We build handling equipment to order for single chip-packaging plants, and expect to sell about 40 of these a year. We need a hand-pushed cart with a powered lift that takes a closed panel pod (SEMI E181) to a tool's load port and sets it down there. Today two people lift 30 kg at chest height. Buyers pay a premium price for clean, dependable handling. Orders differ in small ways, and a smaller pod may follow.

The pod's seat is 648 mm wide and 638 mm deep. Only its edges may be supported; the middle 600 mm belongs to the port. In the port's floor stand two plastic-sleeved pins, 36 mm thick, 120 mm high and 200 mm apart along the approach. Docked, the pod's front edge lies 300 mm beyond the far pin. The cart must catch the near pin unaided, report it, and let go only when the operator, both hands on the push bar, wants it to.

The lift moves only while commanded, can be stopped without software, and holds the pod when power fails. The cart works in a cleanroom, on floors with joints up to 3 mm high.

| Target | Value |
|---|---|
| Pod | 30 kg |
| Port seat above floor | 1,070 to 1,170 mm, with 30 mm to spare above and below |
| Lift speed | 50 mm/s |
| Length, width, height without pod | at most 1,450, 1,150, 1,600 mm, wheels turned any way |
| Cart mass | at most 110 kg |
| Wheels and frame behind pod's front edge | at least 300 mm |
| Docking speed | 0.5 m/s |
| Pod's front corners when docked | within 8 mm |
| Extra force on an obstacle | at most 150 N |
| Load down on push bar, spread along it | 800 N |
| Resistance, pod to floor | 0.1 to 1,000 megohms |
| Supply | 24 V on board, one 8 h shift |

---

## What the port demands

The pod seat must travel from 1,040 to 1,200 mm, so the lift needs 160 mm plus room for its stops. The port fills the space under the pod. The cart can hold only the pod's edges, and its wheels must stay 300 mm behind the pod's front edge. The pod's weight therefore falls ahead of the front axle, and the rest of the cart must balance it.

| Choice | Alternative | Why it loses |
|---|---|---|
| One mast behind the pod, two fork arms | Lifting table under the pod | The port stands there |
| | A column at each side | Two screws and two guides must stay level across more than 700 mm |
| Ball screw 20 x 5 | Trapezoidal screw 20 x 4 | At 35 % efficiency it needs 490 x 0.004 / (2π x 0.35) = 0.89 N m, about twice as much, and its rubbing nut sheds wear |
| | Belt hoist | A broken belt drops the pod |
| Spring-shut hook on the pin | Electromagnet | It lets go when power fails |

## Keeping four wheels down

The front axle lies at y = -480 and the pod's load at -569, so the pod tips the cart with 294 N x 0.089 m = 26 N m. Mast, drive and battery, an estimated 47 kg about 0.55 m behind the axle, hold it down with some 250 N m.

The front wheels are fixed and the rear ones swivel. A rigid frame would lift a wheel at a floor joint, so each rear castor has 6 mm of spring travel. Four springs of 13.7 N/mm, compressed 5 mm at the lower stop and 11 mm at the upper one, give 270 to 600 N. Two 12 mm pins in 46 mm long bushed sleeves guide each castor plate.

The base is welded from 60 x 30 x 2 tube. Both mast pads are faced in one cut after welding, because they aim the forks.

## Lift: force, guide and brake

- **Force:** the pod and about 20 kg of moving parts weigh 490 N. The motor gives 0.32 N m x 3 x 2π / 0.005 m x 0.85 = 1,025 N.
- **Speed:** 50 mm/s on a 5 mm lead is 600 rpm at the screw and 1,800 at the motor, which is good for 3,000.
- **Brake:** the load turns the screw with about 0.33 N m. The spring-applied brake holds 2 N m and sits on the screw itself, so a standing load doesn't hang on the belt. If the belt breaks in motion, the pod sinks until the controller closes the brake; how far has to be worked out and tried.
- **Hand crank:** the brake has no hand release, so without a crank a pod stranded aloft would have to be lifted off by hand. A 6 mm hexagon socket in the screw's upper end takes a crank from above, an 8 mm bar 450 mm long that is to come with the cart but isn't in the model yet. With the stop button pressed, so that the motor can't spin the crank, 2 - 0.33 = 1.7 N m lowers the pod against the closed brake, about 2.5 N m raises it, and it can't run away; 160 / 5 = 32 turns bring it from the highest seat to the lowest. An M10 screw and washer keep the way in through the control plate closed and clean, and the crank's own hexagon undoes them.
- **Guide:** the pod pulls 641 mm ahead of the rail seats, which makes 189 N m. Blocks 200 mm apart turn that into about 470 N each, against a rating of 17.8 kN.
- **Travel:** the buffers stand 220 mm of travel apart. Limit sensors stop the lift 8 mm before each, which leaves 204 mm.

Two ears carry the crossbeam through 28 mm slots in the mast's front. A panel on the beam closes the slots above it, and an acetal shutter inside closes them below. Neither rubs on a seal.

## Forks that stay level

Each arm is an aluminium angle with a wall 10 mm thick and 52 mm high at the root, 24 mm at the tip. Half a pod, 147 N x 0.328 m = 48 N m at the end plate, stresses the wall by about 11 MPa, so straightness matters more than strength. Dowels set each joint from beam to arm, and shims under the mast's feet trim the tips. Acetal guides and tip locators lead the pod in by 10 mm. Spare threads in the ledges wait for a smaller pod's locators.

## Catching the pin

Two prongs form a 37 mm lane for the 36 mm pins. The far pin stays in the lane's mouth and sets the heading: 1 mm of play over 200 mm is 0.29 degrees. That moves the pod's front corners 2 mm sideways and less than 2 mm lengthwise. The latched pin has 2 mm more lengthwise between buffer and claw, which makes at most 4.5 mm in all. A 38 mm lane would make it nearly 7 mm, and about 8.5 with the play of the dock's dowels.

At 0.5 m/s the loaded cart brings ½ x 125 x 0.5² = 16 J. The shock absorber takes 20 J in 15 mm, then the pin rests on solid aluminium. The hook's claw is an arc about its pivot, so pulling on the cart doesn't open it. One sensor sees the pin and another the shut hook; together they report the catch to the controller. A pedal behind the mast opens it by a Bowden cable and leaves both hands on the bar. The pedal has its own stop, which spares the rope the foot's force.

## Pieces and how they are made

At 40 a year no piece repays a mould or a die.

| Pieces | Material | Process and what it asks |
|---|---|---|
| Base tubes and plates | stainless steel 304 | sawn or laser cut, TIG welded; vent holes in closed tubes |
| Handlebar | stainless steel 304 | sawn, laser cut and turned; stubs pass through their plates for welds on both faces |
| Posts, crossbeam, fork arms | aluminium 6061-T6 | sawn bar and angle; critical ends milled square |
| Carriage, spine, drive plate, dock body, hook | aluminium 6061-T6 | milled; paired seats cut in one set-up |
| Covers, control plate, panels | aluminium 5052-H32 | laser cut, some bent; gaps for coat and scatter |
| Prongs, ears, limit flags | structural steel S355 | laser cut and bent, or milled |
| Pod locators, spring seat, shutter | acetal (POM) | milled, the shutter laser cut |
| Springs | spring steel | coiled |
| Stop guard, gauge housing, button box | PA12 | nylon powder printing |

Castors, rails, screw, bearings, brake, motor, belt, sensors, switches and battery are bought.

## Stopping, wiring and static

The stop button drops a relay that feeds contactor and brake, without the processor. The lift buttons are hold-to-run. The controller compares the drive's torque with the known load and stops at 120 N of difference.

The pod sensors' leads run along the beam, through the ears and down a small cable chain. The dock's sensors and the button box unplug from outside. Screw seats are masked before coating, so static runs from the forks through mast and base to the antistatic front wheels.

## Assembly and service

1. Weld, machine and coat the base; fit wheels, deck, dock and pedal.
2. Build drive, rails and carriage on the spine, then close the mast with its sides and front covers.
3. Stand the mast on dowels and shims; add beam, forks and handlebar.
4. Plug the leads into the controller board, then fit the rear cover and battery.

The rear cover opens the electrics, and the motor slides out to the rear with its plate. The battery has its own door.

## Check against the brief

| Target | Verdict |
|---|---|
| 30 kg pod | met: 490 N needed, 1,000 N rated |
| Seat 1,040 to 1,200 mm | met: 1,017 to 1,221 between limit sensors |
| 50 mm/s | met by ratio |
| Size | met: about 1,282 x 1,014 x 1,423 mm, to which the anti-tip feet may add 168 in length; 945 wide with castors trailing |
| 110 kg | 95 kg estimated; to be weighed |
| 300 mm at the port | met by wheels and frame: 360 mm; missed by the low docking prongs, which must pass the far pin and reach to 205 mm. Open until the buyer says whether the port has room for them; if it has too little, their flares must be shorter, and catch a pin less far to the side |
| 0.5 m/s docking | absorber takes 16 of its 20 J, but stops the cart at 0.5² / (2 x 0.015) = 8.3 m/s²; whether the pod stays in its locators and the rear wheels on the floor has to be worked out; an off-centre blow on the prongs' flare is to be tested |
| Corners within 8 mm | not shown yet: 2 mm sideways and at most 4 lengthwise make 4.5, plus an estimated 1.5 for the dock's dowels, is 6, but each millimetre of floor slope across the 778 mm track adds 1,170 / 778 = 1.5 sideways, so the buyer must give the slope; whether the pins enter the 37 mm lane freely is to be tested |
| 150 N on an obstacle | set to 120 N; stopping from 50 mm/s may add 30 N at most, to be worked out and tested |
| 800 N on the bar | met: the stubs see 51 MPa in torsion and about 85 in bending, 122 combined, and 304 yields at 205 |
| Resistance | to be tested on every cart |
| 8 h shift | 360 Wh allows 45 W on average; to be tested |
| 3 mm joints | 6 mm of rear travel; rolling to be tested |
| Middle 600 mm left to the port | not shown: ledges 608 mm apart leave 4 mm a side, and play and dowels take about 3.5; if floor slope takes the rest, ledges and tip locators must be narrower |
| Cleanroom | class to be asked of the buyer, then particles to be counted |

Weak spots, both open:

- With the cart latched or its rear wheels braked, a backward pull of roughly 190 N on the bar lifts the empty cart's front wheels. There is no ballast or anti-tip foot. Each rear arm needs such a foot behind its castor's swing, where 1,450 - 1,282 = 168 mm is free; its reach, its floor clearance and a free way for the shoe to the brake pedal have to be worked out and tested. Set 230 mm behind the wheels and 10 mm above the floor, it would still let the fork tips rise by 10 x 1,205 / 230 = 52 mm.
- The forks have no safety edge; protection rests on hold-to-run and the force limit. If the buyer's risk assessment, still to be asked for, finds that too little, the arms need pressure-sensitive edges.

A firm stand against that pull is missed: the model that follows still lacks the feet, and they hold up its release.

design.py (build123d, millimetres) builds the pieces and their assembly, and ends with product, the parts list, where each made piece names the folder of its shop programs. Its other words: bodies: what moves as one, the first standing still; joins: how the copies of a body hold; joints: a tree, each at 0 in the pose drawn; stops: copies that meet at the end of a range; couples: gears, screws, belts and cables; rolls: how it runs on the floor; springs: their two ends; cables: drawn only; order: each copy with the way it comes from, and how far; show: about six seconds of the product at work; along: threaded on before the wire is fixed; carries: the load of its use; yearly: how many are made in a year; spec: the ratings, loads, sizes and flows of such a product; drives: what moves each axis; tools: tool points with their payload; unit: two parts of one bought reducer or screw. Part 1 of 5:

FILE: design.py
"""Semi-automatic lift cart for panel carrier pods.

x runs across the cart, the forks point to -y, and y = 0 is the mast's front face.
Paired pieces are drawn for the right side (+x); copy 1 is the right one.
"""
import math

from build123d import *


# ---------------------------------------------------------------- threads and heads
PITCH = {3: 0.5, 4: 0.7, 5: 0.8, 6: 1, 8: 1.25, 10: 1.5}
TAP_DRILL = {3: 2.5, 4: 3.3, 5: 4.2, 6: 5, 8: 6.8, 10: 8.5}
CLEARANCE = {3: 3.4, 4: 4.5, 5: 5.5, 6: 6.6, 8: 9, 10: 11}
COUNTERBORE = {4: 8, 5: 10, 6: 11, 8: 15}
COUNTERSINK = 2.24  # head of ISO 10642, in diameters
CAP_HEAD = {3: (5.5, 2.5), 4: (7, 3), 5: (8.5, 4), 6: (10, 5), 8: (13, 6)}  # diameter, key
BUTTON_HEAD = {3: (5.7, 2), 4: (7.6, 2.5), 5: (9.5, 3), 6: (10.5, 4), 10: (17.5, 6)}
CLINCH_NUT = {4: (5.4, 7.9), 5: (6.4, 8.7)}  # shank, body
RIVET_NUT, RIVET_NUT_HEAD = {4: (6, 10), 6: (9, 14)}, 0.5  # hole and length; reduced head
DOWEL_SEAT, SMALL_DOWEL_SEAT = 5.98, 4.98  # reamed; hold a 6 m6 and a 5 m6 pin by 0.02
DOWEL_SLOT = (7, 6.04)  # length and width; takes the second 6 m6 pin of a pair
SOCKET_HOLE, SOCKET_FACE, SOCKET_TAIL, CABLE_PLUG_L = 10.2, 8, 7, 36.5  # M8 circular connectors, IEC 61076-2-104

RIGHT, LEFT, BACK, FORE, UP, DOWN = (1, 0, 0), (-1, 0, 0), (0, 1, 0), (0, -1, 0), (0, 0, 1), (0, 0, -1)
STANDING = (Align.CENTER, Align.CENTER, Align.MIN)
SIDES = (1, -1)


def pm(size):
    return size, -size


def grid(us, vs):
    return [(u, v) for u in us for v in vs]


def polar(r, angles):
    return [(r * math.cos(math.radians(a)), r * math.sin(math.radians(a))) for a in angles]


# ---------------------------------------------------------------- base frame
TUBE_W, TUBE_H, TUBE_WALL, TUBE_R = 30, 60, 2, 2
FRAME_Z, FRAME_TOP = 60, 90  # middle and top of the tubes
LEG_X, LEG_FRONT, LEG_REAR, CAP_T = 397.5, -408, 143, 2
FRONT_CROSS_Y, REAR_CROSS_Y = -230, 35
TIE_X = 161
TIE_Y = (FRONT_CROSS_Y + REAR_CROSS_Y) / 2
PEDESTAL_Y, PAD_Z, PAD_T = 20, 138, 10
FOOT_X, FOOT_W, FOOT_FRONT, FOOT_REAR, FOOT_T = 167, 42, -27, 85, 15
SHIM_W, SHIM_L, SHIM_T = 35, 30, 1  # under both ends of each mast foot; 0.05 more at one end moves the fork tips by 0.5
FOOT_Z = PAD_Z + PAD_T + SHIM_T
FOOT_SCREWS_Y, POST_FOOT_Y, FOOT_WASHER_T = (-15, 73), (18, 50), 1.6
FOOT_DOWEL_Y, FOOT_DOWEL_HOLE, FOOT_SLOT_Y, FOOT_DOWEL_DEPTH, FOOT_FLOAT = 34, 6.03, 2, 7, 1
RISER_Y, ARM_Z, ARM_T, ARM_W, ARM_FRONT, ARM_REAR = 115, 166, 12, 60, 78, 315
GUSSET_T = 6
VENT = 4  # lets the gas out of closed tubes while they are welded
DECK_X, DECK_TOP, DECK_FRONT, DECK_REAR, DECK_T, DECK_FOOT_X = 141, 122, -213, 20, 1.5, 171
DECK_Z, DECK_SCREWS_Y = FRAME_TOP + RIVET_NUT_HEAD, (-184, -36)

# ---------------------------------------------------------------- wheels
FRONT_X, FRONT_Y, FRONT_D, FRONT_W = 389, -480, 75, 22
FRONT_HOLES, FRONT_PLATE_T, WHEEL_PLATE_T = grid(pm(15), pm(27)), 2.5, 10
GUARD_T, GUARD_FRONT, GUARD_REAR, GUARD_FLANGE_Y = 2, -507, -223, (-367, -256)
GUARD_SCREWS_Y = (-340, -273)
CASTOR_Y, CASTOR_H, CASTOR_D, CASTOR_W, CASTOR_TRAIL = 262, 146, 100, 32, 38
CASTOR_HOLES, CASTOR_SHEET, BRAKE_SWING = grid(pm(40), pm(30)), 3, 15
BRAKE_PIVOT = (CASTOR_TRAIL + 20, CASTOR_D + 5)  # behind the swivel axis, above the floor
STACK_L, STACK_W, STACK_R = 150, 105, 8
CASTOR_PLATE_T, SPRING_PLATE_T = 14, 28
GUIDE_HOLES, STACK_HOLES = grid(pm(57), pm(34)), grid(pm(20), pm(44))
GUIDE_L, SPRING_POCKET = 40, 6
GUIDE_PINS, GUIDE_PIN_D, GUIDE_PIN_SEAT, GUIDE_PIN_L = grid(pm(60), [0]), 11.97, 11.94, 74  # 12 f7 in H7: 0.008 to 0.044 tight
PIN_FLAT_DEPTH, PIN_FLAT_L, PIN_LOCK_Z = 1, 6, 193.5  # a set screw stands in this flat
SLEEVE_D, SLEEVE_SEAT, SLEEVE_BORE, SLEEVE_L, SLEEVE_HEAD, BUSH_L = 22, 18, 14, 46, 16, 10
SLEEVE_SPIGOT, SLEEVE_NOSE = SLEEVE_SEAT + 0.03, SLEEVE_SEAT - 0.2
SPRING_D, SPRING_WIRE, SPRING_COILS, SPRING_FREE = 20, 2.2, 3, 29
SPRING_Z, STACK_Z = CASTOR_H + CASTOR_PLATE_T, ARM_Z + ARM_T
SPRING_L, BUMP = STACK_Z + SPRING_POCKET - SPRING_Z, ARM_Z - SPRING_Z
SLEEVE_Z = SPRING_Z + SLEEVE_HEAD - SLEEVE_L

# ---------------------------------------------------------------- dock
# The port's floor plate has two plastic-sleeved pins, 200 apart. The first is latched; the second stands in the lane's mouth, and holds the heading within 0.3 degrees.
FLOOR_PIN_D = 36
LANE, PRONG_T, PRONG_X, PRONG_LOW, PRONG_TOP = 18.5, 5, 55, 90, 114  # LANE: half the lane for the floor pins
PRONG_REAR, FLARE_Y, FLARE, FLARE_TAB, FLARE_GAP = -250, -596, 74, 18, 0.4
PRONG_SCREWS, PRONG_PINS = (grid([x], (-288, -258)) for x in (47, 34))
PRONG_PIN_D = 5
DOCK_X, DOCK_Z, DOCK_SCREW_X = 54, FRAME_TOP + PAD_T, 42
DOCK_DOWEL_X, DOCK_DOWEL_DEPTH, DOCK_DOWEL_HOLE, DOCK_HOLE_DEPTH = 28, 7, 6.03, 10  # two dowels hold the lane's heading
BRIDGE_FRONT, BRIDGE_REAR, BRIDGE_TOP = -295, -265, 131
LATCH_X, LATCH_Y, LATCH_SWING, CLAW_R = 34, -318, 30, 89
CLAW_ANGLE, CLAW_TIP, RAMP_SLOPE = 33, 3.5, 42
LATCH_PIN_R, HOOK_T, HOOK_GAP = 20, 11.8, 2  # the hook swings so far under the prong
LATCH_Z, WEB_SCREW_Z = PRONG_LOW - HOOK_GAP, 7  # the mount's underside; screws lie on the middle of the web's flat
LATCH_MOUNT_H, LATCH_MOUNT_SCREWS = PRONG_TOP - PRONG_T - LATCH_Z, grid(pm(11), [HOOK_GAP + WEB_SCREW_Z])
BUFFER_Y, BUFFER_L, BUFFER_H = -348, 24, 24
DAMPER_D, DAMPER_PITCH, DAMPER_L, DAMPER_STROKE, DAMPER_CAP, DAMPER_SPARE = 14, 1.5, 70, 15, 6, 0.5
FLOOR_PIN_Y = BUFFER_Y - (BUFFER_L + FLOOR_PIN_D) / 2
DOCK_SENSOR_AT, DOCK_SENSOR_L, DOCK_SENSOR_SINK = (FLOOR_PIN_Y - 1, PRONG_LOW + WEB_SCREW_Z), 26, 2  # sees the docked pin's sleeve by light
HOOK_SHANK, SENSOR_LUG_X = -12, 8
LATCH_SENSOR_AT, LATCH_SENSOR_L, LATCH_SENSOR_GAP = (-350, PRONG_LOW - 9), 20, 2  # it loses the hook 2 degrees from shut, and the claw holds to 4
BUFFER_SCREWS = grid(pm(6), [WEB_SCREW_Z])
SEAT_Y, SEAT_SCREWS = LATCH_Y + 28, grid(pm(5), [WEB_SCREW_Z])
LATCH_SPRING_X, LATCH_SPRING_L, LATCH_SPRING_FREE = -8, 35, 44
LATCH_SPRING_D, LATCH_SPRING_WIRE, LATCH_SPRING_COILS = 11, 1.1, 9
ROPE_X, ROPE_Z, ROPE_D = 54, LATCH_Z - 6, 2  # release rope
NIPPLE_D, NIPPLE_L, NIPPLE_SEAT = 8, 7, 8.2
CASING_D, CASING_BOW = 5, 25  # between the cross members the rope runs in a lined casing
ADJUSTER_L, ADJUSTER_HEAD, ADJUSTER_SOCKET, ADJUSTER_OUT = 30, 10, 7, 9  # M6; each takes up 5 either way
# Each lever swings evenly about the square to the rope. On its stop the pedal has pulled 9.4: the hook frees the pin at 8.3, and meets its own stop at 10.4.
HOOK_ARM, CRANK_R, PEDAL_SWING = ROPE_X - LATCH_X, 30, 18
ROPE_PULL = 2 * CRANK_R * math.sin(math.radians(PEDAL_SWING / 2))
LATCH_OPEN = LATCH_SWING / 2 + math.degrees(math.asin(ROPE_PULL / HOOK_ARM - math.sin(math.radians(LATCH_SWING / 2))))
(HOOK_NIPPLE,), (CRANK_NIPPLE,) = polar(HOOK_ARM, [-LATCH_SWING / 2]), polar(CRANK_R, [90 + PEDAL_SWING / 2])
PEDAL_Y, PEDAL_Z, PEDAL_T, LUG_T = 68, ROPE_Z - CRANK_R, 9.8, 12
PEDAL_STOP_R, CRANK_FRONT, CRANK_REAR, CRANK_TOP = 60, -13, 4, 38
TREAD_Z, TREAD_T, TREAD_SCREWS_Y = 40, 4, (56, 108, 135)
PEDAL_SPRING_AT, PEDAL_SEAT_Z, LUG_X = (-12.5, 34), -6, -5  # from the pedal's pivot
PEDAL_SPRING_D, PEDAL_SPRING_WIRE, PEDAL_SPRING_COILS, PEDAL_SPRING_FREE = 14, 1.8, 12, 61
PEDAL_SPRING_L = TREAD_Z - PEDAL_SEAT_Z
DECK_SOCKET_Z = 109

# ---------------------------------------------------------------- mast (heights are from the floor)
MAST_X, MAST_D, MAST_LOW, MAST_TOP = 146, 150, 140, 1380
POST_W, POST_FRONT, POST_REAR = 30, 4, 64
POST_Z = FOOT_Z + FOOT_T
POST_SCREWS = grid([45], range(240, 1300, 260))
HEAD_SCREW, POST_HOLE = (21, 1369), (21, 850)
SPINE_X, SPINE_FRONT, SPINE_REAR = 140, 70, 82
SPINE_Y = (SPINE_FRONT + SPINE_REAR) / 2
SPINE_SCREWS = grid([SPINE_Y], range(345, 1300, 235))
SPINE_LOW_X, SPINE_TOP_X = (-110, -60), pm(53)
SIDE_FRONT, SIDE_REAR, SIDE_LOW, SIDE_TOP, SIDE_EAR_FRONT = 28, 112, 170, 1320, 12
DRIVE_Z, DRIVE_T = 192, 24
DRIVE_TOP = DRIVE_Z + DRIVE_T
DRIVE_SCREWS = grid((SPINE_Y, 100), [DRIVE_Z + DRIVE_T / 2])
HEAD_Z, PANEL_T = 1360, 2
HEAD_TOP = MAST_TOP - PANEL_T
COVER_T, COVER_GAP, SEAM_Z, SEAM_EAR = 1.5, 0.5, 848, (125, 864)  # the gap takes the coat and the scatter of the mast's width
REAR_GAP = 0.2  # a side; the rear cover's flanges spring by this much as their screws draw them in
COVER_X, REAR_X, COVER_TOP = MAST_X - COVER_GAP, MAST_X + REAR_GAP, HEAD_TOP - COVER_GAP
COVER_NOTCH_X, COVER_NOTCH_D = -88, 8
COVER_RAIL_W, COVER_RAIL_D, COVER_RAIL_T, COVER_RAIL_Z = 50, 25, 5, 149
INNER_FRONT, INNER_REAR = COVER_T + COVER_RAIL_T, MAST_D - COVER_T
COVER_RAIL_SCREWS = grid([16], range(200, HEAD_Z, 190))
COVER_SCREW_X = 135
UPPER_COVER_SCREWS = [(COVER_SCREW_X, HEAD_SCREW[1]), (111, 856)]
LOWER_COVER_SCREWS = grid([COVER_SCREW_X], (855, 521, 155))
REAR_COVER_SCREWS, REAR_TOP_SCREW = [(139, 150), (121, 526), (103, 796), (103, 1186)], (138, HEAD_SCREW[1])
SLOT_X, SLOT_W, SLOT_LOW, SLOT_TOP = 66, 28, 887, 1169  # the carriage reaches out through these
HATCH_W, HATCH_LOW, HATCH_TOP, HATCH_T = 170, 1154, 1325, 2
HATCH_SCREWS, HATCH_FOOT_Y, HATCH_BRACKET_W, HATCH_BRACKET_T = grid(pm(SLOT_X), [1166]), -21, 20, 2
HATCH_GLIDES, GLIDE_T = grid(pm(30), [1300]), 3.5
PAN_Z, PAN_POSTS = MAST_LOW + PANEL_T, grid(pm(128), (24, 138))
FOOT_CABLE_HOLE, GROMMET_D, GROMMET_BORE = (-100, 115), 16, 12  # the bore passes a plug
EYE_HOLES = grid(pm(110), [42])  # M10 for lifting eyes, closed by the panel's screws
STOP_AT, STOP_GUARD_D, STOP_GUARD_W, STOP_GUARD_H, STOP_GUARD_BASE = (-91, 98), 98, 78, 43, 2
RESET_AT, LAMP_AT = (76, 95), (108, 95)
GAUGE_W, GAUGE_FRONT, GAUGE_REAR, GAUGE_H, GAUGE_CREST = 80, 61, 118, 33, 8
GAUGE_SCREWS, GAUGE_BODY, GAUGE_LEAD = grid(pm(32), [67]), (45, 26), (0, 94)
SWITCH_AT, SWITCH_CUT = (118, 1346), (30.2, 22.2)

# ---------------------------------------------------------------- lift drive
LIFT_DOWN, LIFT_UP = -160, 60  # here the carriage meets the bumpers, and the ears are 8 short of the ends of their slots
SCREW_Y, SCREW_D, SCREW_LEAD, SCREW_L = 46, 20, 5, 780
JOURNAL, JOURNAL_L, DRIVE_END, DRIVE_END_L = 15, 64, 12, 30
HAND_KEY, HAND_KEY_L = 6, 12  # hexagon socket in the screw's upper end, for the hand crank
PANEL_HOLES = [*EYE_HOLES, (0, SCREW_Y)]  # the last one lets the hand crank in
BEARING_D, BEARING_W = 32, 9  # 7002 and 6002
SPACER_D, SPACER_BORE, SPACER_L, LOCK_NUT_L = 20, JOURNAL + 0.1, 10, 10
CAP_SCREWS, BEARING_CAP_T = polar(26, (30, 150, 270)), 4
HOLDING_D, HOLDING_L, HOLDING_SCREWS = 76, 37, polar(33, (90, 210, 330))  # the holding brake on the screw
HUB_L, HUB_KEY_W, HUB_KEY_DEPTH, HUB_KEY_L = 14, 5, 3, 12  # its hub; DIN 6885 A
HOLDING_Z, SCREW_Z = DRIVE_TOP + BEARING_CAP_T, DRIVE_TOP + SPACER_L + HUB_L
NUT_D, NUT_FLANGE_T = 36, 10
NUT_HOLES = polar(23.5, (0, 45, 135, 180, 225, 315))
TOP_BLOCK_Z, TOP_BLOCK_H, TOP_BLOCK_SCREW_X = SCREW_Z + SCREW_L - 5, 18, 25
BELT_PITCH, BELT_W, BELT_TEETH, BIG_TEETH, SMALL_TEETH = 5, 15, 70, 48, 16  # HTD 5M
BELT_SPAN, BELT_ANGLE = 91.42, 25  # the span follows from the belt's length
PULLEY_L, PULLEY_HUB_L = 28, 8
MOTOR_X, MOTOR_Y = BELT_SPAN * math.cos(math.radians(BELT_ANGLE)), SCREW_Y + BELT_SPAN * math.sin(math.radians(BELT_ANGLE))
MOTOR_W, MOTOR_L, MOTOR_PILOT, MOTOR_SHAFT, MOTOR_PLATE_T = 60, 86, 50, 11, 8
MOTOR_HOLES = polar(35, (45, 135, 225, 315))
MOTOR_SLOTS = grid(pm(43), (-18, 26))  # a key reaches each past the belt and pulleys
BELT_Z = DRIVE_Z - MOTOR_PLATE_T - 18
RAIL_X, RAIL_Z, RAIL_L, RAIL_W, RAIL_H, RAIL_SEAT = 110, 1018, 520, 20, 17.5, SPINE_FRONT + 2
RAIL_HOLES = [60 * k for k in range(-4, 5)]
BLOCK_H, BLOCK_HOLES = 30, grid(pm(16), pm(18))
STOP_BLOCK_H, STOP_SCREW_X, BUMPER_H, BUMPER_Y = 20, 9, 15, 31
BUMPER_STROKE, BUMPER_POCKET = 5, 28  # a pair takes 1050 N and 2.6 J; then the carriage lands on the stop blocks' collars
LIMIT_X, LIMITS_Z, SENSOR_L, SENSOR_GAP = 75, (773, 1225, 1262), 50, 2  # lower limit, reference, upper limit
FLAG_W, FLAG_H, FLAG_T, FLAG_SCREWS, FLAG_DROP = 20, 40, 2, grid([0], pm(7)), 5
CHAIN_X, CHAIN_Z, CHAIN_HOLE_Z = -75, 690, 730

# ---------------------------------------------------------------- carriage and forks (heights are from the beam's underside)
BEAM_Z = 1050
BEAM_X, BEAM_FRONT, BEAM_REAR, BEAM_H, BEAM_BAR_T, BEAM_COVER_T = 336, -56, -6, 100, 35, 2
BEAM_BAR_Y, BEAM_BAR_TOP = BEAM_REAR - BEAM_BAR_T / 2, BEAM_H - BEAM_COVER_T - 1
BEAM_COVER_SCREWS, END_SCREWS_Z = grid((-250, 0, 250), [BEAM_BAR_Y]), (18, 82)
END_DOWELS = grid([BEAM_BAR_Y], (32, 68))  # two, so that both forks lie in one plane
BEAM_GROMMETS = grid(pm(322), [55])
LEAD_BORE, LEAD_GROOVE, POD_PLUG_L, POD_PLUG_THREAD = 12.2, 5, 32, 5  # way of the pod sensors' leads and plugs
POD_LEAD_D, LINER_D, LINER_BORE, LINER_L = 2.5, 12, 10, 20  # liners keep the leads off the bores' edges, and pass the plugs
CARRIAGE_X, CARRIAGE_FRONT, CARRIAGE_LOW, CARRIAGE_TOP = 138, 19, -120, 160
CARRIAGE_REAR, BLOCKS_Z = RAIL_SEAT - BLOCK_H, (-80, 120)
EAR_Z, EAR_W, EAR_H, EAR_FOOT_W, EAR_FOOT_H, EAR_FOOT_T = 28, 22, 46, 46, 94, 8
EAR_BOLTS_Z, EAR_FOOT_SCREWS = pm(15), grid(pm(14), pm(38))
SHUTTER_X, SHUTTER_LOW, SHUTTER_TOP, SHUTTER_T, SHUTTER_GAP = 88, -232, 0, 5, 10
SHUTTER_SCREWS = grid(pm(45), (-35, -90))
FLAGS = grid([LIMIT_X], (CARRIAGE_LOW - FLAG_DROP + FLAG_H / 2, CARRIAGE_TOP - FLAG_H / 2))
HOUSING_H, HOUSING_SCREWS = 40, grid(pm(48), [BUMPER_Y])
END_T, END_LEG_Y, END_LAP_Y = 20, -95, -241
END_SPARE_HOLES, END_SPARE_PINS = (grid([-82], heights) for heights in ((12, 80), (26, 66)))
FORK_TIP, FORK_WALL, LEDGE_X, LEDGE_LOW, LEDGE_TOP = -905, 10, 304, 106, 116
WALL_TOP, WALL_LOW, TAPER_Y = 158, 130, (-583, -683)
FORK_SCREWS, FORK_DOWELS = [(-218, 126), (-204, 146), (-25, 126), (-39, 146)], grid((-175, -68), [136])
LEDGE_HOLES = grid([312], (-481, -392, -330, -172))  # spare threads for locators
RECESS_X, RECESS_Y, RECESS_W, RECESS_DEPTH, WALL_HOLE_Z = 316, -424, 18, 3, 128  # seat of a locator for a smaller pod, and the hole for its screw
TIP_X, TIP_T, TIP_SCREWS = 320, 16, grid(pm(8), [10])
POD_X, POD_FRONT, POD_LEAD_IN, TIP_RAMP_ANGLE = 324, -878, 10, 41  # the pod's seat; the angle is from the upright
GUIDE_Y, GUIDE_SCREWS, GUIDE_W, GUIDE_H, GUIDE_CHAMFER, GUIDE_RAMP_ANGLE = -265, grid(pm(10), [24]), 48, 62, 8, 30
TOE_X, TOE_T = 316, 3  # the pod stands on the guides' toes and the tip locators' floors
POD_STOP_X, POD_STOP_Y, POD_STOP_T, POD_STOP_W = 317, -233, 14, 38
POD_KG, POD_Y = 30, (FORK_TIP + POD_STOP_Y) / 2  # the rated load, and its centre
FLUTE_Z, FLUTE_R, FLUTE_DEPTH = 20, 9, 1.5
POD_STOP_SCREWS, BRACKET_SCREWS, BRACKET_T = grid(pm(6), [0]), grid([-13], (22, 36)), 3
POD_SENSOR = (-42, 36)  # from the pod stop's foot

# ---------------------------------------------------------------- handlebar
HANDLE_Z, STUB_Y, GRIP_Y, HANDLE_X, HANDLE_T, HANDLE_H = 1098, 84, 284, 348, 12, 44
STUB_D, GRIP_D, GRIP_WALL, PLUG_L = 20, 32, 2, 22
MOUNT_X, MOUNT_SCREWS = MAST_X + POST_W, grid((-64, -36), pm(14))
PLUG_D, PLUG_RIM = GRIP_D - 2 * GRIP_WALL - 0.3, 3
STUB_L, STUB_HOLE = HANDLE_X + HANDLE_T - MOUNT_X, STUB_D + 0.1
BOX_Y, BOX_L, BOX_W, BOX_H, BOX_WALL = 170, 98, 52, 50, 3
BOX_END, BOX_SCREWS, BOX_BUTTONS_X = 6, grid(pm(12), [0]), (32, 68)
LID_SCREWS, SIDE_SOCKET_Y = [(20, -18), (-20, -18)], 130

# ---------------------------------------------------------------- battery and electrics
PACK_W, PACK_H, PACK_D, PACK_Z = 160, 200, 54, 532
CRADLE_T, DOCK_T, CRADLE_SCREWS = 2, 8, grid(pm(55), pm(70))
DOOR_SCREWS, DOOR_PAD_T = grid(pm(96), [0]), 6  # the door squeezes the pad to 4
TRAY_Z, TRAY_T, TRAY_GAP, TRAY_SCREWS = 980, 3, 10, grid(pm(88), pm(185))
TRAY_FACE = SPINE_REAR + TRAY_GAP + TRAY_T
SERVO_AT, SERVO_SCREWS = (40, -100), grid(pm(25), pm(56))
CONTACTOR_AT, CONTACTOR_SCREWS = (-45, -130), grid(pm(27), [0])
FUSE_AT, CONTROL_FUSE_AT, BUS_FUSE_AT, FUSE_SCREWS = (-45, -60), (0, 172), (45, 14), grid(pm(27), [0])
COMPONENT_SCREWS = [(x + u, z + v) for (x, z), screws in ((SERVO_AT, SERVO_SCREWS), (CONTACTOR_AT, CONTACTOR_SCREWS), (FUSE_AT, FUSE_SCREWS),
                                                          (CONTROL_FUSE_AT, FUSE_SCREWS), (BUS_FUSE_AT, FUSE_SCREWS)) for u, v in screws]
CLIP_SCREWS, CLIP_T, LOOM_D, LEAD_D = grid([132], (440, 540, 640)), 1.2, 12, 4
BOARD_Z, BOARD_W, BOARD_H, BOARD_T, BOARD_POST = 90, 180, 110, 1.6, 12
PLUG_PITCH = {"XH": 2.5, "XA": 2.5, "PH": 2}  # JST series
PLUG_SERIES = {"stop": "XA", "brake": "XA", "buttons": "XA", "reset": "PH"}  # each of these leads fits its own header only; the others are XH
BOARD_HOLES, LOOM_Y = grid((-85, 0, 85), pm(50)), 130  # the leads run in this plane behind the board
BOARD_PLUGS = {"upper limit": (-60, 44), "reference": (-45, 44), "lamp": (-31, 44), "reset": (-18, 44), "gauge": (18, 44), "stop": (34, 44), "buttons": (54, 44),
               "brake": (-72, -44), "lower limit": (-58, -44), "drive": (-28, -44), "supply": (13, -44), "contactor": (29, -44), "right pod": (46, -44),
               "left pod": (59, -44), "dock": (72, -44)}


# ================================================================ features
def at_x(x, points):
    return [(x, y, z) for y, z in points]


def at_y(y, points):
    return [(x, y, z) for x, z in points]


def at_z(z, points):
    return [(x, y, z) for x, y in points]


def about(centre, points):
    return [tuple(c + p for c, p in zip(centre, point)) for point in points]


def both_sides(points):
    return [(s * p[0], *p[1:]) for s in SIDES for p in points]


def side_view(x):
    """Sketch plane for (y, z)."""
    return Plane.YZ.offset(x)


def front_view(y):
    """Sketch plane for (x, z)."""
    return Plane.XZ.offset(-y)


def block(xs, ys, zs, mode=Mode.ADD):
    with Locations(tuple((a + b) / 2 for a, b in (xs, ys, zs))):
        Box(*(abs(b - a) for a, b in (xs, ys, zs)), mode=mode)


def along(points, way, start=0):
    return Locations(*[Plane(Vector(p) + Vector(way) * start, z_dir=way) for p in points])


def boss(points, way, d, length, start=0, mode=Mode.ADD):
    with along(points, way, start):
        Cylinder(d / 2, length, align=STANDING, mode=mode)


def drilled(points, way, d, depth, start=0):
    boss(points, way, d, depth, start, Mode.SUBTRACT)


def lead_in(points, way, d, size=0.5):
    with along(points, way):
        Cone(d / 2 + size, d / 2, size, align=STANDING, mode=Mode.SUBTRACT)


def tapped(points, way, m, depth):
    """A blind thread; the tap drill runs three pitches further."""
    drilled(points, way, m, depth)
    drilled(points, way, TAP_DRILL[m], 3 * PITCH[m], depth)


def counterbored(points, way, m, depth, through):
    drilled(points, way, CLEARANCE[m], through)
    drilled(points, way, COUNTERBORE[m], depth)


def countersunk(points, way, m, through):
    drilled(points, way, CLEARANCE[m], through)
    lead_in(points, way, CLEARANCE[m], (COUNTERSINK * m - CLEARANCE[m]) / 2)


def outline(plane, corners):
    """A closed sketch through corners (u, v) or (u, v, radius)."""
    with BuildSketch() as flat:
        with BuildLine():
            Polyline(*[c[:2] for c in corners], close=True)
        make_face()
        for c in corners:
            if len(c) == 3:
                fillet(flat.vertices().sort_by_distance((*c[:2], 0))[0], c[2])
    return plane * flat.sketch


def rounded(plane, us, vs, r):
    return outline(plane, [(us[0], vs[0], r), (us[1], vs[0], r), (us[1], vs[1], r), (us[0], vs[1], r)])


def folded(plane, path, t):
    """The section of a sheet t thick whose middle follows path, bent to an inside radius of t."""
    path = [Vector(p) for p in path]
    runs = [(b - a).normalized() for a, b in zip(path, path[1:])]
    sides = []
    for side in SIDES:
        corners = []
        for point, before, after in zip(path, [runs[0], *runs], [*runs, runs[-1]]):
            mitre = Vector(0, 0, side).cross(before + after) * (t / 2 / (1 + before.dot(after)))
            turn = side * before.cross(after).Z
            corners.append((*tuple(point + mitre)[:2], *([] if abs(turn) < 1e-6 else [t if turn > 0 else 2 * t])))
        sides += corners[::side]
    return outline(plane, sides)


def tube_section(plane, w, h):
    with BuildSketch(plane) as section:
        RectangleRounded(w, h, TUBE_R)
        Rectangle(w - 2 * TUBE_WALL, h - 2 * TUBE_WALL, mode=Mode.SUBTRACT)
    return section.sketch


def hexagon(plane, flats):
    with BuildSketch(plane) as section:
        RegularPolygon(flats / 2, 6, major_radius=False)
    return section.sketch


def slots(plane, points, length, width, angle=0):
    with BuildSketch(plane) as section:
        with Locations(*points):
            SlotOverall(length, width, rotation=angle)
    return section.sketch


def mirrored(piece):
    with BuildPart() as other:
        add(piece.mirror(Plane.YZ))
    return other.part


# ================================================================ base frame: 304 stainless, TIG welded
def make_leg():
    with BuildPart() as leg:
        extrude(tube_section(Plane.XZ, TUBE_W, TUBE_H), (LEG_REAR - LEG_FRONT) / 2, both=True)
        drilled([(0, 0, -TUBE_H / 2)], UP, VENT, TUBE_WALL)
        # the tap runs out into these
        drilled([(0, y - (LEG_FRONT + LEG_REAR) / 2, TUBE_H / 2) for y in GUARD_SCREWS_Y], DOWN, CLEARANCE[8], TUBE_WALL)
    return leg.part


def make_cross_member():
    with BuildPart() as member:
        extrude(tube_section(Plane.YZ, TUBE_W, TUBE_H), LEG_X - TUBE_W / 2, both=True)
        drilled([(ROPE_X, -TUBE_W / 2, ROPE_Z - FRAME_Z)], BACK, RIVET_NUT[6][0], TUBE_W)  # for the release rope and its adjuster
        drilled(at_z(TUBE_H / 2, grid(pm(DOCK_SCREW_X), [0])), DOWN, CLEARANCE[10], TUBE_WALL)  # the dock pad's tap runs out into these
    return member.part


def make_tie():
    with BuildPart() as tie:
        extrude(tube_section(Plane.XZ, TUBE_W, TUBE_H), (REAR_CROSS_Y - FRONT_CROSS_Y - TUBE_W) / 2, both=True)
        drilled([(0, y - TIE_Y, TUBE_H / 2) for y in DECK_SCREWS_Y], DOWN, RIVET_NUT[4][0], TUBE_WALL)
    return tie.part


def upright(height):
    with BuildPart() as tube:
        extrude(tube_section(Plane.XY, TUBE_W, TUBE_H), height)
        drilled([(-TUBE_W / 2, 0, height / 2)], RIGHT, VENT, TUBE_WALL)
    return tube.part


def make_pedestal():
    return upright(PAD_Z - FRAME_TOP)


def make_riser():
    return upright(ARM_Z - FRAME_TOP)


def make_leg_cap():
    with BuildPart() as cap:
        extrude(rounded(Plane.XZ, pm(TUBE_W / 2), pm(TUBE_H / 2), TUBE_R), CAP_T / 2, both=True)
    return cap.part


def gusset(length, height, edge):
    with BuildPart() as plate:
        extrude(outline(Plane.YZ, [(0, 0), (0, -height), (5, -height), (length, -edge), (length, 0)]), GUSSET_T / 2, both=True)
    return plate.part


def make_pedestal_gusset():
    bolt = FOOT_SCREWS_Y[1] - PEDESTAL_Y - TUBE_H / 2
    with BuildPart() as plate:
        add(gusset(35, 82, 48))
        # the rear mast bolt's tap runs out into this notch
        extrude(rounded(Plane.YZ, (bolt - 7, bolt + 7), pm(12), 4), GUSSET_T, both=True, mode=Mode.SUBTRACT)
    return plate.part


def make_riser_gusset():
    return gusset(55, 72, 8)


def make_mast_pad():
    """Both pads are faced in one cut once the base is welded."""
    with BuildPart() as pad:
        extrude(rounded(Plane.XY, pm(FOOT_W / 2), (FOOT_FRONT, FOOT_REAR), 3), PAD_T, UP)
        drilled(at_z(PAD_T, grid([0], FOOT_SCREWS_Y)), DOWN, 8, PAD_T)
        drilled(at_z(PAD_T, grid([0], (FOOT_DOWEL_Y, FOOT_SLOT_Y))), DOWN, DOWEL_SEAT, FOOT_DOWEL_DEPTH)
    return pad.part


def make_rear_arm():
    """Its origin lies on the castor's swivel axis."""
    with BuildPart() as arm:
        extrude(rounded(Plane.XY, pm(ARM_W / 2), (ARM_FRONT - CASTOR_Y, ARM_REAR - CASTOR_Y), 5), ARM_T, UP)
        drilled(at_z(ARM_T, STACK_HOLES), DOWN, 6, ARM_T)
    return arm.part


def make_wheel_plate():
    """Its origin lies over the front wheel; the left one is turned over."""
    inner, outer, rear = LEG_X - FRONT_X - 13, LEG_X - FRONT_X + 13, GUARD_FLANGE_Y[1] - FRONT_Y
    with BuildPart() as plate:
        extrude(outline(Plane.XY, [(-27, -36, 6), (27, -36, 6), (27, 102), (outer - 0.5, 108), (outer - 0.5, rear), (inner, rear),
                                   (inner, 118), (-27, 98)]), WHEEL_PLATE_T / 2, both=True)
        drilled(at_z(WHEEL_PLATE_T / 2, FRONT_HOLES), DOWN, CLEARANCE[5], WHEEL_PLATE_T)
        drilled([(LEG_X - FRONT_X, y - FRONT_Y, WHEEL_PLATE_T / 2) for y in GUARD_SCREWS_Y], DOWN, 6, WHEEL_PLATE_T)
    return plate.part


def make_dock_pad():
    with BuildPart() as pad:
        extrude(rounded(Plane.XY, pm(DOCK_X), pm(TUBE_W / 2 - TUBE_R), 2), PAD_T, UP)
        drilled(at_z(PAD_T, grid(pm(DOCK_SCREW_X), [0])), DOWN, 8, PAD_T)
        drilled(at_z(PAD_T, grid(pm(DOCK_DOWEL_X), [0])), DOWN, DOWEL_SEAT, DOCK_DOWEL_DEPTH)
    return pad.part


def make_pedal_lug():
    """Its root spans the tube's height, so a foot's load goes into the top and bottom walls; the pedal's spring stands in its notch.

    Its cheek keeps the rope's nipple in the pedal.
    """
    root, end, (x, y) = REAR_CROSS_Y + TUBE_W / 2 - PEDAL_Y, PEDAL_STOP_R + 14, PEDAL_SPRING_AT
    low, high = (FRAME_Z - PEDAL_Z + z for z in pm(3 - TUBE_H / 2))
    with BuildPart() as lug:
        extrude(outline(Plane.YZ, [(root, low), (end, low, 10), (end, 13, 10), (y + 16, 13, 3), (y + 16, PEDAL_SEAT_Z, 3), (y - 11, PEDAL_SEAT_Z, 3),
                                   (y - 11, 18, 3), (10, high, 3), (root, high)]), LUG_T, LEFT)
        drilled([(0, 0, 0), (0, PEDAL_STOP_R, 0)], LEFT, 6, LUG_T)
        tapped([(x - LUG_X, y, PEDAL_SEAT_Z)], DOWN, 5, 8)
    return lug.part


def make_right_leg_guard():
    """Its origin lies on the leg's centre line, on the floor."""
    x, top = TUBE_W / 2 + GUARD_T / 2, FRAME_TOP + WHEEL_PLATE_T + GUARD_T / 2
    low = FRAME_TOP - TUBE_H
    with BuildPart() as guard:
        extrude(outline(side_view(x), [(GUARD_FRONT, low, 4), (GUARD_REAR, low, 2), (GUARD_REAR, FRAME_TOP - 2, 2), (GUARD_FRONT, FRAME_TOP - 2, 2)]),
                GUARD_T / 2, both=True)
        extrude(folded(front_view(GUARD_FLANGE_Y[0]), [(x, FRAME_Z), (x, top), (-13, top)], GUARD_T), GUARD_FLANGE_Y[1] - GUARD_FLANGE_Y[0], BACK)
        drilled(at_z(top + GUARD_T / 2, grid([0], GUARD_SCREWS_Y)), DOWN, CLEARANCE[6], GUARD_T)
    return guard.part


def make_left_leg_guard():
    return mirrored(make_right_leg_guard())


def make_deck():
    t = DECK_T
    x, top, front = DECK_X - t / 2, DECK_TOP - DECK_Z - t / 2, DECK_FRONT + 2 * t
    with BuildPart() as deck:
        extrude(folded(front_view(front), [(-DECK_FOOT_X, t / 2), (-x, t / 2), (-x, top), (x, top), (x, t / 2), (DECK_FOOT_X, t / 2)], t),
                FOOT_FRONT - front, BACK)
        extrude(folded(front_view(FOOT_FRONT), [(-x, 8), (-x, top), (x, top), (x, 8)], t), DECK_REAR - FOOT_FRONT, BACK)
        extrude(folded(Plane.YZ, [(DECK_FRONT + t / 2, 2), (DECK_FRONT + t / 2, top), (front + 20, top)], t), DECK_X - 4 * t, both=True)
        drilled(at_z(t, grid(pm(TIE_X), DECK_SCREWS_Y)), DOWN, CLEARANCE[4], t)
        drilled([(0, DECK_FRONT, DECK_SOCKET_Z - DECK_Z)], BACK, SOCKET_HOLE, t)
    return deck.part


# ================================================================ rear suspension
def make_spring_plate():
    t, head_seat = SPRING_PLATE_T, SPRING_Z + GUIDE_L - STACK_Z
    with BuildPart() as plate:
        extrude(rounded(Plane.XY, pm(STACK_L / 2), pm(STACK_W / 2), STACK_R), t, UP)
        counterbored(at_z(t, STACK_HOLES), DOWN, 6, 7, t)
        drilled(at_z(t, GUIDE_HOLES), DOWN, CLEARANCE[8], t)  # the bolts only stop the rebound, and run free
        drilled(at_z(t, GUIDE_HOLES), DOWN, 20, t - head_seat)
        drilled(at_z(0, GUIDE_HOLES), UP, SPRING_D + 1, SPRING_POCKET)
        drilled(at_z(0, GUIDE_PINS), UP, GUIDE_PIN_SEAT, SLEEVE_Z + GUIDE_PIN_L + 0.5 - STACK_Z)
        drilled(at_z(0, GUIDE_PINS), UP, SLEEVE_D + 2, SLEEVE_Z + SLEEVE_L + BUMP + 1 - STACK_Z)
        for s in SIDES:  # threads of the pins' set screws
            drilled([(s * STACK_L / 2, 0, PIN_LOCK_Z - STACK_Z)], (-s, 0, 0), 5, STACK_L / 2 - GUIDE_PINS[0][0])
    return plate.part


def make_castor_plate():
    t = CASTOR_PLATE_T
    with BuildPart() as plate:
        extrude(rounded(Plane.XY, pm(STACK_L / 2), pm(STACK_W / 2), STACK_R), t, UP)
        drilled(at_z(t, GUIDE_HOLES), DOWN, 6, t)
        drilled(at_z(t, CASTOR_HOLES), DOWN, 8, t)  # the castor's 80 x 60 pattern
        drilled(at_z(t, GUIDE_PINS), DOWN, SLEEVE_SEAT, t)  # H7
        lead_in(at_z(t, GUIDE_PINS), DOWN, SLEEVE_SEAT)
    return plate.part


def sleeve(d, bore, length):
    with BuildPart() as ring:
        Cylinder(d / 2, length, align=STANDING)
        Hole(bore / 2)
    return ring.part


def make_guide_sleeve():
    """Holds a bush at each end: the guide is longer than the castor's trail, so friction takes only 1.7 mu of the wheel's load."""
    shoulder = SLEEVE_L - SLEEVE_HEAD
    with BuildPart() as guide:
        Cylinder(SLEEVE_NOSE / 2, shoulder, align=STANDING)
        boss([(0, 0, shoulder)], DOWN, SLEEVE_SPIGOT, CASTOR_PLATE_T)
        boss([(0, 0, shoulder)], UP, SLEEVE_D, SLEEVE_HEAD)
        drilled([(0, 0, 0)], UP, SLEEVE_BORE, SLEEVE_L)  # H7
        lead_in([(0, 0, 0)], UP, SLEEVE_BORE)
        lead_in([(0, 0, SLEEVE_L)], DOWN, SLEEVE_BORE)
    return guide.part


def make_guide_pin():
    """Its flat faces +x."""
    r = GUIDE_PIN_D / 2
    with BuildPart() as pin:
        Cylinder(r, GUIDE_PIN_L, align=STANDING)
        chamfer(pin.edges().filter_by(GeomType.CIRCLE), 0.5)
        block((r - PIN_FLAT_DEPTH, r), pm(r), [PIN_LOCK_Z - SLEEVE_Z + z for z in pm(PIN_FLAT_L / 2)], Mode.SUBTRACT)
    return pin.part


def make_suspension_spring():
    return sleeve(SPRING_D, SPRING_D - 2 * SPRING_WIRE, SPRING_L)


# ================================================================ dock
def make_right_prong():
    """A pin that strikes the flare presses it against the flange's nose. It bears 940 N sideways, twice what scrubs the loaded front wheels, and 570 N from above."""
    t = PRONG_T
    x, bend = LANE + t / 2, PRONG_TOP - 2 * t
    path = [(x, PRONG_REAR), (x, FLARE_Y), (x + FLARE, FLARE_Y - FLARE), (x + FLARE + FLARE_TAB, FLARE_Y - FLARE)]
    flange_front = FLARE_Y + 6
    with BuildPart() as prong:
        extrude(folded(Plane.XY.offset(PRONG_LOW), path, t), bend - 1 - PRONG_LOW, UP)
        extrude(folded(Plane.XY.offset(PRONG_LOW), [(x + 5, FLARE_Y - 5), *path[2:]], t), PRONG_TOP - PRONG_LOW, UP)
        extrude(folded(front_view(PRONG_REAR), [(x, PRONG_LOW), (x, PRONG_TOP - t / 2), (PRONG_X, PRONG_TOP - t / 2)], t), PRONG_REAR - flange_front, FORE)
        root, nose = LANE + 3 * t, x + FLARE_Y + (t / 2 + FLARE_GAP) * math.sqrt(2)
        extrude(outline(Plane.XY.offset(PRONG_TOP), [(root, flange_front), (root, nose - root), (PRONG_X, nose - PRONG_X), (PRONG_X, flange_front)]), t, DOWN)
        drilled(at_z(PRONG_TOP, PRONG_SCREWS), DOWN, CLEARANCE[6], t)
        drilled(at_z(PRONG_TOP, PRONG_PINS), DOWN, PRONG_PIN_D, t)  # two spring pins take the side load on the flare
    return prong.part


def make_latch_prong():
    with BuildPart() as prong:
        add(make_right_prong())
        drilled(at_x(LANE, about((LATCH_Y, LATCH_Z), LATCH_MOUNT_SCREWS)), RIGHT, CLEARANCE[5], PRONG_T)
        countersunk(at_x(LANE + PRONG_T, about((BUFFER_Y, PRONG_LOW), BUFFER_SCREWS)), LEFT, 4, PRONG_T)
    return prong.part


def make_buffer_prong():
    with BuildPart() as prong:
        add(make_right_prong().mirror(Plane.YZ))
        drilled(at_x(-LANE, about((BUFFER_Y, PRONG_LOW), BUFFER_SCREWS) + about((SEAT_Y, PRONG_LOW), SEAT_SCREWS)), LEFT, CLEARANCE[4], PRONG_T)
        drilled(at_x(-LANE, [DOCK_SENSOR_AT]), LEFT, 8, PRONG_T)  # M8 x 1 for the sensor
        lead_in(at_x(-LANE, [DOCK_SENSOR_AT]), LEFT, 8, 1.5)  # clears its beam
    return prong.part


def make_dock_body():
    """Its origin lies on the dock pad's middle. It takes the right dowel in a reamed hole and the left one in a slot that points at that hole."""
    front, rear, heel = (y - FRONT_CROSS_Y for y in (BRIDGE_FRONT, BRIDGE_REAR, PRONG_REAR + 1))
    seat, top, end = PRONG_TOP - DOCK_Z, BRIDGE_TOP - DOCK_Z, TUBE_W / 2 - TUBE_R
    with BuildPart() as body:
        extrude(outline(Plane.YZ, [(front, seat), (heel, seat), (heel, 0), (end, 0), (end, seat), (-10, seat), (-10, seat + 8), (rear, seat + 8),
                                   (rear, top), (front, top)]), DOCK_X, both=True)
        extrude(rounded(Plane.XY, pm(12), (rear, end + 10), 7), top, UP, mode=Mode.SUBTRACT)  # way of the sensor's lead
        counterbored(at_z(seat, grid(pm(DOCK_SCREW_X), [0])), DOWN, 8, 7, seat)
        drilled([(DOCK_DOWEL_X, 0, 0)], UP, DOCK_DOWEL_HOLE, DOCK_HOLE_DEPTH)
        lead_in([(DOCK_DOWEL_X, 0, 0)], UP, DOCK_DOWEL_HOLE)
        extrude(slots(Plane.XY, [(-DOCK_DOWEL_X, 0)], *DOWEL_SLOT), DOCK_HOLE_DEPTH, UP, mode=Mode.SUBTRACT)
        drilled(at_z(seat, about((0, -FRONT_CROSS_Y), both_sides(PRONG_SCREWS[1:]))), UP, 6, 8)
        tapped(at_z(seat, about((0, -FRONT_CROSS_Y), both_sides(PRONG_SCREWS[:1]))), UP, 6, 10)
        drilled(at_z(seat, about((0, -FRONT_CROSS_Y), both_sides(PRONG_PINS))), UP, PRONG_PIN_D, 9)
    return body.part


def latch_pin_at(angle):
    return LATCH_PIN_R * math.sin(math.radians(angle)), -LATCH_PIN_R * math.cos(math.radians(angle))


def make_latch_mount():
    """Its origin lies on the latch's pivot; the round nose shields the hook. Its top bears on the prong's flange, which sets the hook's height and level."""
    web = LANE + PRONG_T - LATCH_X
    with BuildPart() as mount:
        with BuildSketch():
            with BuildLine():
                Polyline((web, -41), (web, 20), (12, 20), (30.7, -32.6))
                ThreePointArc((30.7, -32.6), (10, -62), (web, -41))
            make_face()
        extrude(amount=LATCH_MOUNT_H, dir=UP)
        block((web - 1, web + PRONG_T + 1), pm(70), (LATCH_MOUNT_H - PRONG_T - 0.5, LATCH_MOUNT_H), Mode.SUBTRACT)  # clears the prong's bend
        drilled([(0, 0, 0)], UP, 6, LATCH_MOUNT_H)
        drilled(at_z(0, [latch_pin_at(LATCH_SWING / 2)]), UP, SMALL_DOWEL_SEAT, LATCH_MOUNT_H)
        tapped(at_x(web, LATCH_MOUNT_SCREWS), RIGHT, 5, 9)
    return mount.part


def nipple_seat(plane, at, aim, t):
    """A pocket in the upper face of a lever t thick, in which the rope's nipple swivels; the rope leaves by a fan, toward the angle aim."""
    spot, reach = plane * Pos(*at) * Rot(0, 0, aim), 16
    fan = 1.4 + reach * math.tan(math.radians(17))
    with Locations(spot * Pos(0, 0, -NIPPLE_L / 2)):
        Cylinder(NIPPLE_SEAT / 2, t, align=STANDING, mode=Mode.SUBTRACT)
    extrude(outline(Plane(spot * Pos(0, 0, -ROPE_D)), [(0, -1.4), (reach, -fan), (reach, fan), (0, 1.4)]), t, spot.z_axis.direction, mode=Mode.SUBTRACT)

def make_latch_hook():
    """The claw is concentric with the pivot, so a pull on the floor pin doesn't open it.

    The ramp is a spiral of even slope: the pin pushes it aside at any friction under 0.85, with about 40 N when dry.
    """
    def claw(angle, r=CLAW_R):
        return -r * math.sin(math.radians(angle)), -r * math.cos(math.radians(angle))

    def ramp(angle):
        return claw(angle, (CLAW_R + CLAW_TIP) * math.exp(math.tan(math.radians(RAMP_SLOPE)) * math.radians(CLAW_ANGLE - angle)))

    tail, shank = LATCH_SPRING_X + LATCH_SPRING_L - LATCH_X, HOOK_SHANK
    arm = [(10, -14), (HOOK_ARM + 8, -14), (HOOK_ARM + 8, 1)]
    root, nose, cheek = math.degrees(math.asin(-shank / CLAW_R)), (shank, ramp(8)[1]), (10, -104)
    with BuildPart() as hook:
        with BuildSketch() as flat:
            with BuildLine():
                ThreePointArc(claw(root), claw(20), claw(CLAW_ANGLE))
                Line(claw(CLAW_ANGLE), ramp(CLAW_ANGLE))
                ThreePointArc(ramp(CLAW_ANGLE), ramp(20), ramp(8))
                Polyline(ramp(8), nose, cheek, *arm, (-tail, 12), (-tail, 36), (tail, 36), (tail, 14), (shank, 6), claw(root))
            make_face()
            for corner, r in ((claw(root), 4.5), ((-tail, 12), 4.5), ((tail, 14), 4.5), (nose, 4), (cheek, 8), *zip(arm, (4.5, 7, 2))):
                fillet(flat.vertices().sort_by_distance((*corner, 0))[0], r)
            SlotArc(CenterArc((0, 0), LATCH_PIN_R, 270 - LATCH_SWING / 2 + 0.55, LATCH_SWING - 1.1), 5.4, mode=Mode.SUBTRACT)  # both stops
        extrude(amount=HOOK_T / 2, both=True)
        drilled([(0, 0, HOOK_T / 2)], DOWN, 8, HOOK_T)
        nipple_seat(Plane.XY, HOOK_NIPPLE, 90 - LATCH_SWING / 2, HOOK_T)  # the mount covers it
        drilled([(tail, SEAT_Y - LATCH_Y, 0)], RIGHT, 5, -2 * tail)  # pin that centres the spring
    return hook.part


def make_dock_buffer():
    """Carries the shock absorber; the floor pin comes to rest on its face, just before the absorber's stroke ends. Its lug holds the latch sensor."""
    y, z = LATCH_SENSOR_AT[0] - BUFFER_Y, LATCH_SENSOR_AT[1] - PRONG_LOW
    with BuildPart() as buffer:
        block(pm(LANE), pm(BUFFER_L / 2), (0, BUFFER_H))
        block((SENSOR_LUG_X, LANE), pm(BUFFER_L / 2), (z - 8, 0))
        drilled([(SENSOR_LUG_X, y, z)], RIGHT, 8, LANE - SENSOR_LUG_X)  # M8 x 1
        drilled([(0, BUFFER_L / 2, BUFFER_H / 2)], FORE, DAMPER_D, BUFFER_L)  # M14 x 1.5
        for s in SIDES:
            tapped(at_x(s * LANE, BUFFER_SCREWS), (-s, 0, 0), 4, 8.5)
    return buffer.part


def make_shock_absorber():
    """Its nose lies on z = 0."""
    with BuildPart() as body:
        boss([(0, 0, 0)], DOWN, DAMPER_D, DAMPER_L - 6)
        extrude(hexagon(Plane.XY.offset(-DAMPER_L), 10), 6, UP)
        drilled([(0, 0, 0)], DOWN, 4.1, 2.5 * DAMPER_STROKE)
    return body.part


def make_shock_absorber_rod():
    neck = DAMPER_STROKE + DAMPER_SPARE
    with BuildPart() as rod:
        boss([(0, 0, neck)], UP, 11, DAMPER_CAP)
        fillet(rod.edges().sort_by(Axis.Z)[-1], 1)
        boss([(0, 0, neck)], DOWN, 4, neck + 20)
    return rod.part


def make_spring_seat():
    face = LATCH_SPRING_X + 3
    with BuildPart() as seat:
        extrude(rounded(side_view(-LANE), pm(10), (-17, 18), 3), LANE + face, RIGHT)
        block((-DAMPER_D / 2 - 2, face), pm(10), (3, 18), Mode.SUBTRACT)  # clears the shock absorber
        drilled([(face, 0, ROPE_Z - PRONG_LOW)], LEFT, LATCH_SPRING_D + 0.5, 3)
        drilled(at_x(face, SEAT_SCREWS), LEFT, 4, LANE + face)
    return seat.part


def make_latch_spring():
    return sleeve(LATCH_SPRING_D, LATCH_SPRING_D - 2 * LATCH_SPRING_WIRE, LATCH_SPRING_L)


def make_release_pedal():
    """The ends of its slot are its stops: they take the foot's force, and the rope carries only the 50 N of the latch's spring."""
    with BuildPart() as pedal:
        extrude(outline(Plane.YZ, [(CRANK_FRONT, CRANK_TOP, 3), (CRANK_FRONT, -13, 8), (PEDAL_STOP_R + 10, -13), (150, 19), (150, TREAD_Z), (46, TREAD_Z),
                                   (CRANK_REAR, 12, 7), (CRANK_REAR, CRANK_TOP, 7)]), PEDAL_T / 2, both=True)
        with BuildSketch(Plane.YZ):
            with BuildLine(mode=Mode.PRIVATE) as travel:
                CenterArc((0, 0), PEDAL_STOP_R, 0.2, PEDAL_SWING - 0.4)
            SlotArc(travel.edge(), 8.4)
        extrude(amount=PEDAL_T, both=True, mode=Mode.SUBTRACT)
        drilled([(PEDAL_T / 2, 0, 0)], LEFT, 8, PEDAL_T)
        nipple_seat(Plane.ZY, CRANK_NIPPLE[::-1], -90 - PEDAL_SWING / 2, PEDAL_T)
        tapped(at_z(TREAD_Z, grid([0], TREAD_SCREWS_Y)), DOWN, 4, 10)
    return pedal.part


def make_rope_nipple():
    """It is swaged on the rope, which runs along y."""
    with BuildPart() as nipple:
        Cylinder(NIPPLE_D / 2, NIPPLE_L)
        chamfer(nipple.edges().filter_by(GeomType.CIRCLE), 0.5)
        drilled([(0, -NIPPLE_D / 2, 0)], BACK, ROPE_D, NIPPLE_D)
    return nipple.part


def make_rope_adjuster():
    """A hollow screw; the casing seats in its head, and the rope leaves by its flared tip."""
    with BuildPart() as adjuster:
        extrude(hexagon(Plane.XY, 8), ADJUSTER_HEAD, UP)
        boss([(0, 0, 0)], DOWN, 6, ADJUSTER_L)
        drilled([(0, 0, ADJUSTER_HEAD)], DOWN, CASING_D + 0.2, ADJUSTER_SOCKET)
        drilled([(0, 0, ADJUSTER_HEAD)], DOWN, ROPE_D + 1, ADJUSTER_HEAD + ADJUSTER_L)
        lead_in([(0, 0, -ADJUSTER_L)], UP, ROPE_D + 1)
    return adjuster.part


def make_pedal_tread():
    """The pedal's spring presses under its tongue."""
    x, y = PEDAL_SPRING_AT
    with BuildPart() as tread:
        extrude(outline(Plane.XY, [(x - 9, y - 10, 5), (5, y - 10, 5), (5, 96, 3), (15, 96, 6), (15, 150, 6), (-35, 150, 6), (-35, 96, 6), (x - 9, 96, 3)]), TREAD_T, UP)
        drilled(at_z(0, grid([0], TREAD_SCREWS_Y)), UP, CLEARANCE[4], TREAD_T)
        drilled([(x, y, 0)], UP, 5, TREAD_T)
    return tread.part


def make_pedal_spring():
    """With the latch's spring it asks 24 N of the foot at first, and 41 N at the stop."""
    return sleeve(PEDAL_SPRING_D, PEDAL_SPRING_D - 2 * PEDAL_SPRING_WIRE, PEDAL_SPRING_L)
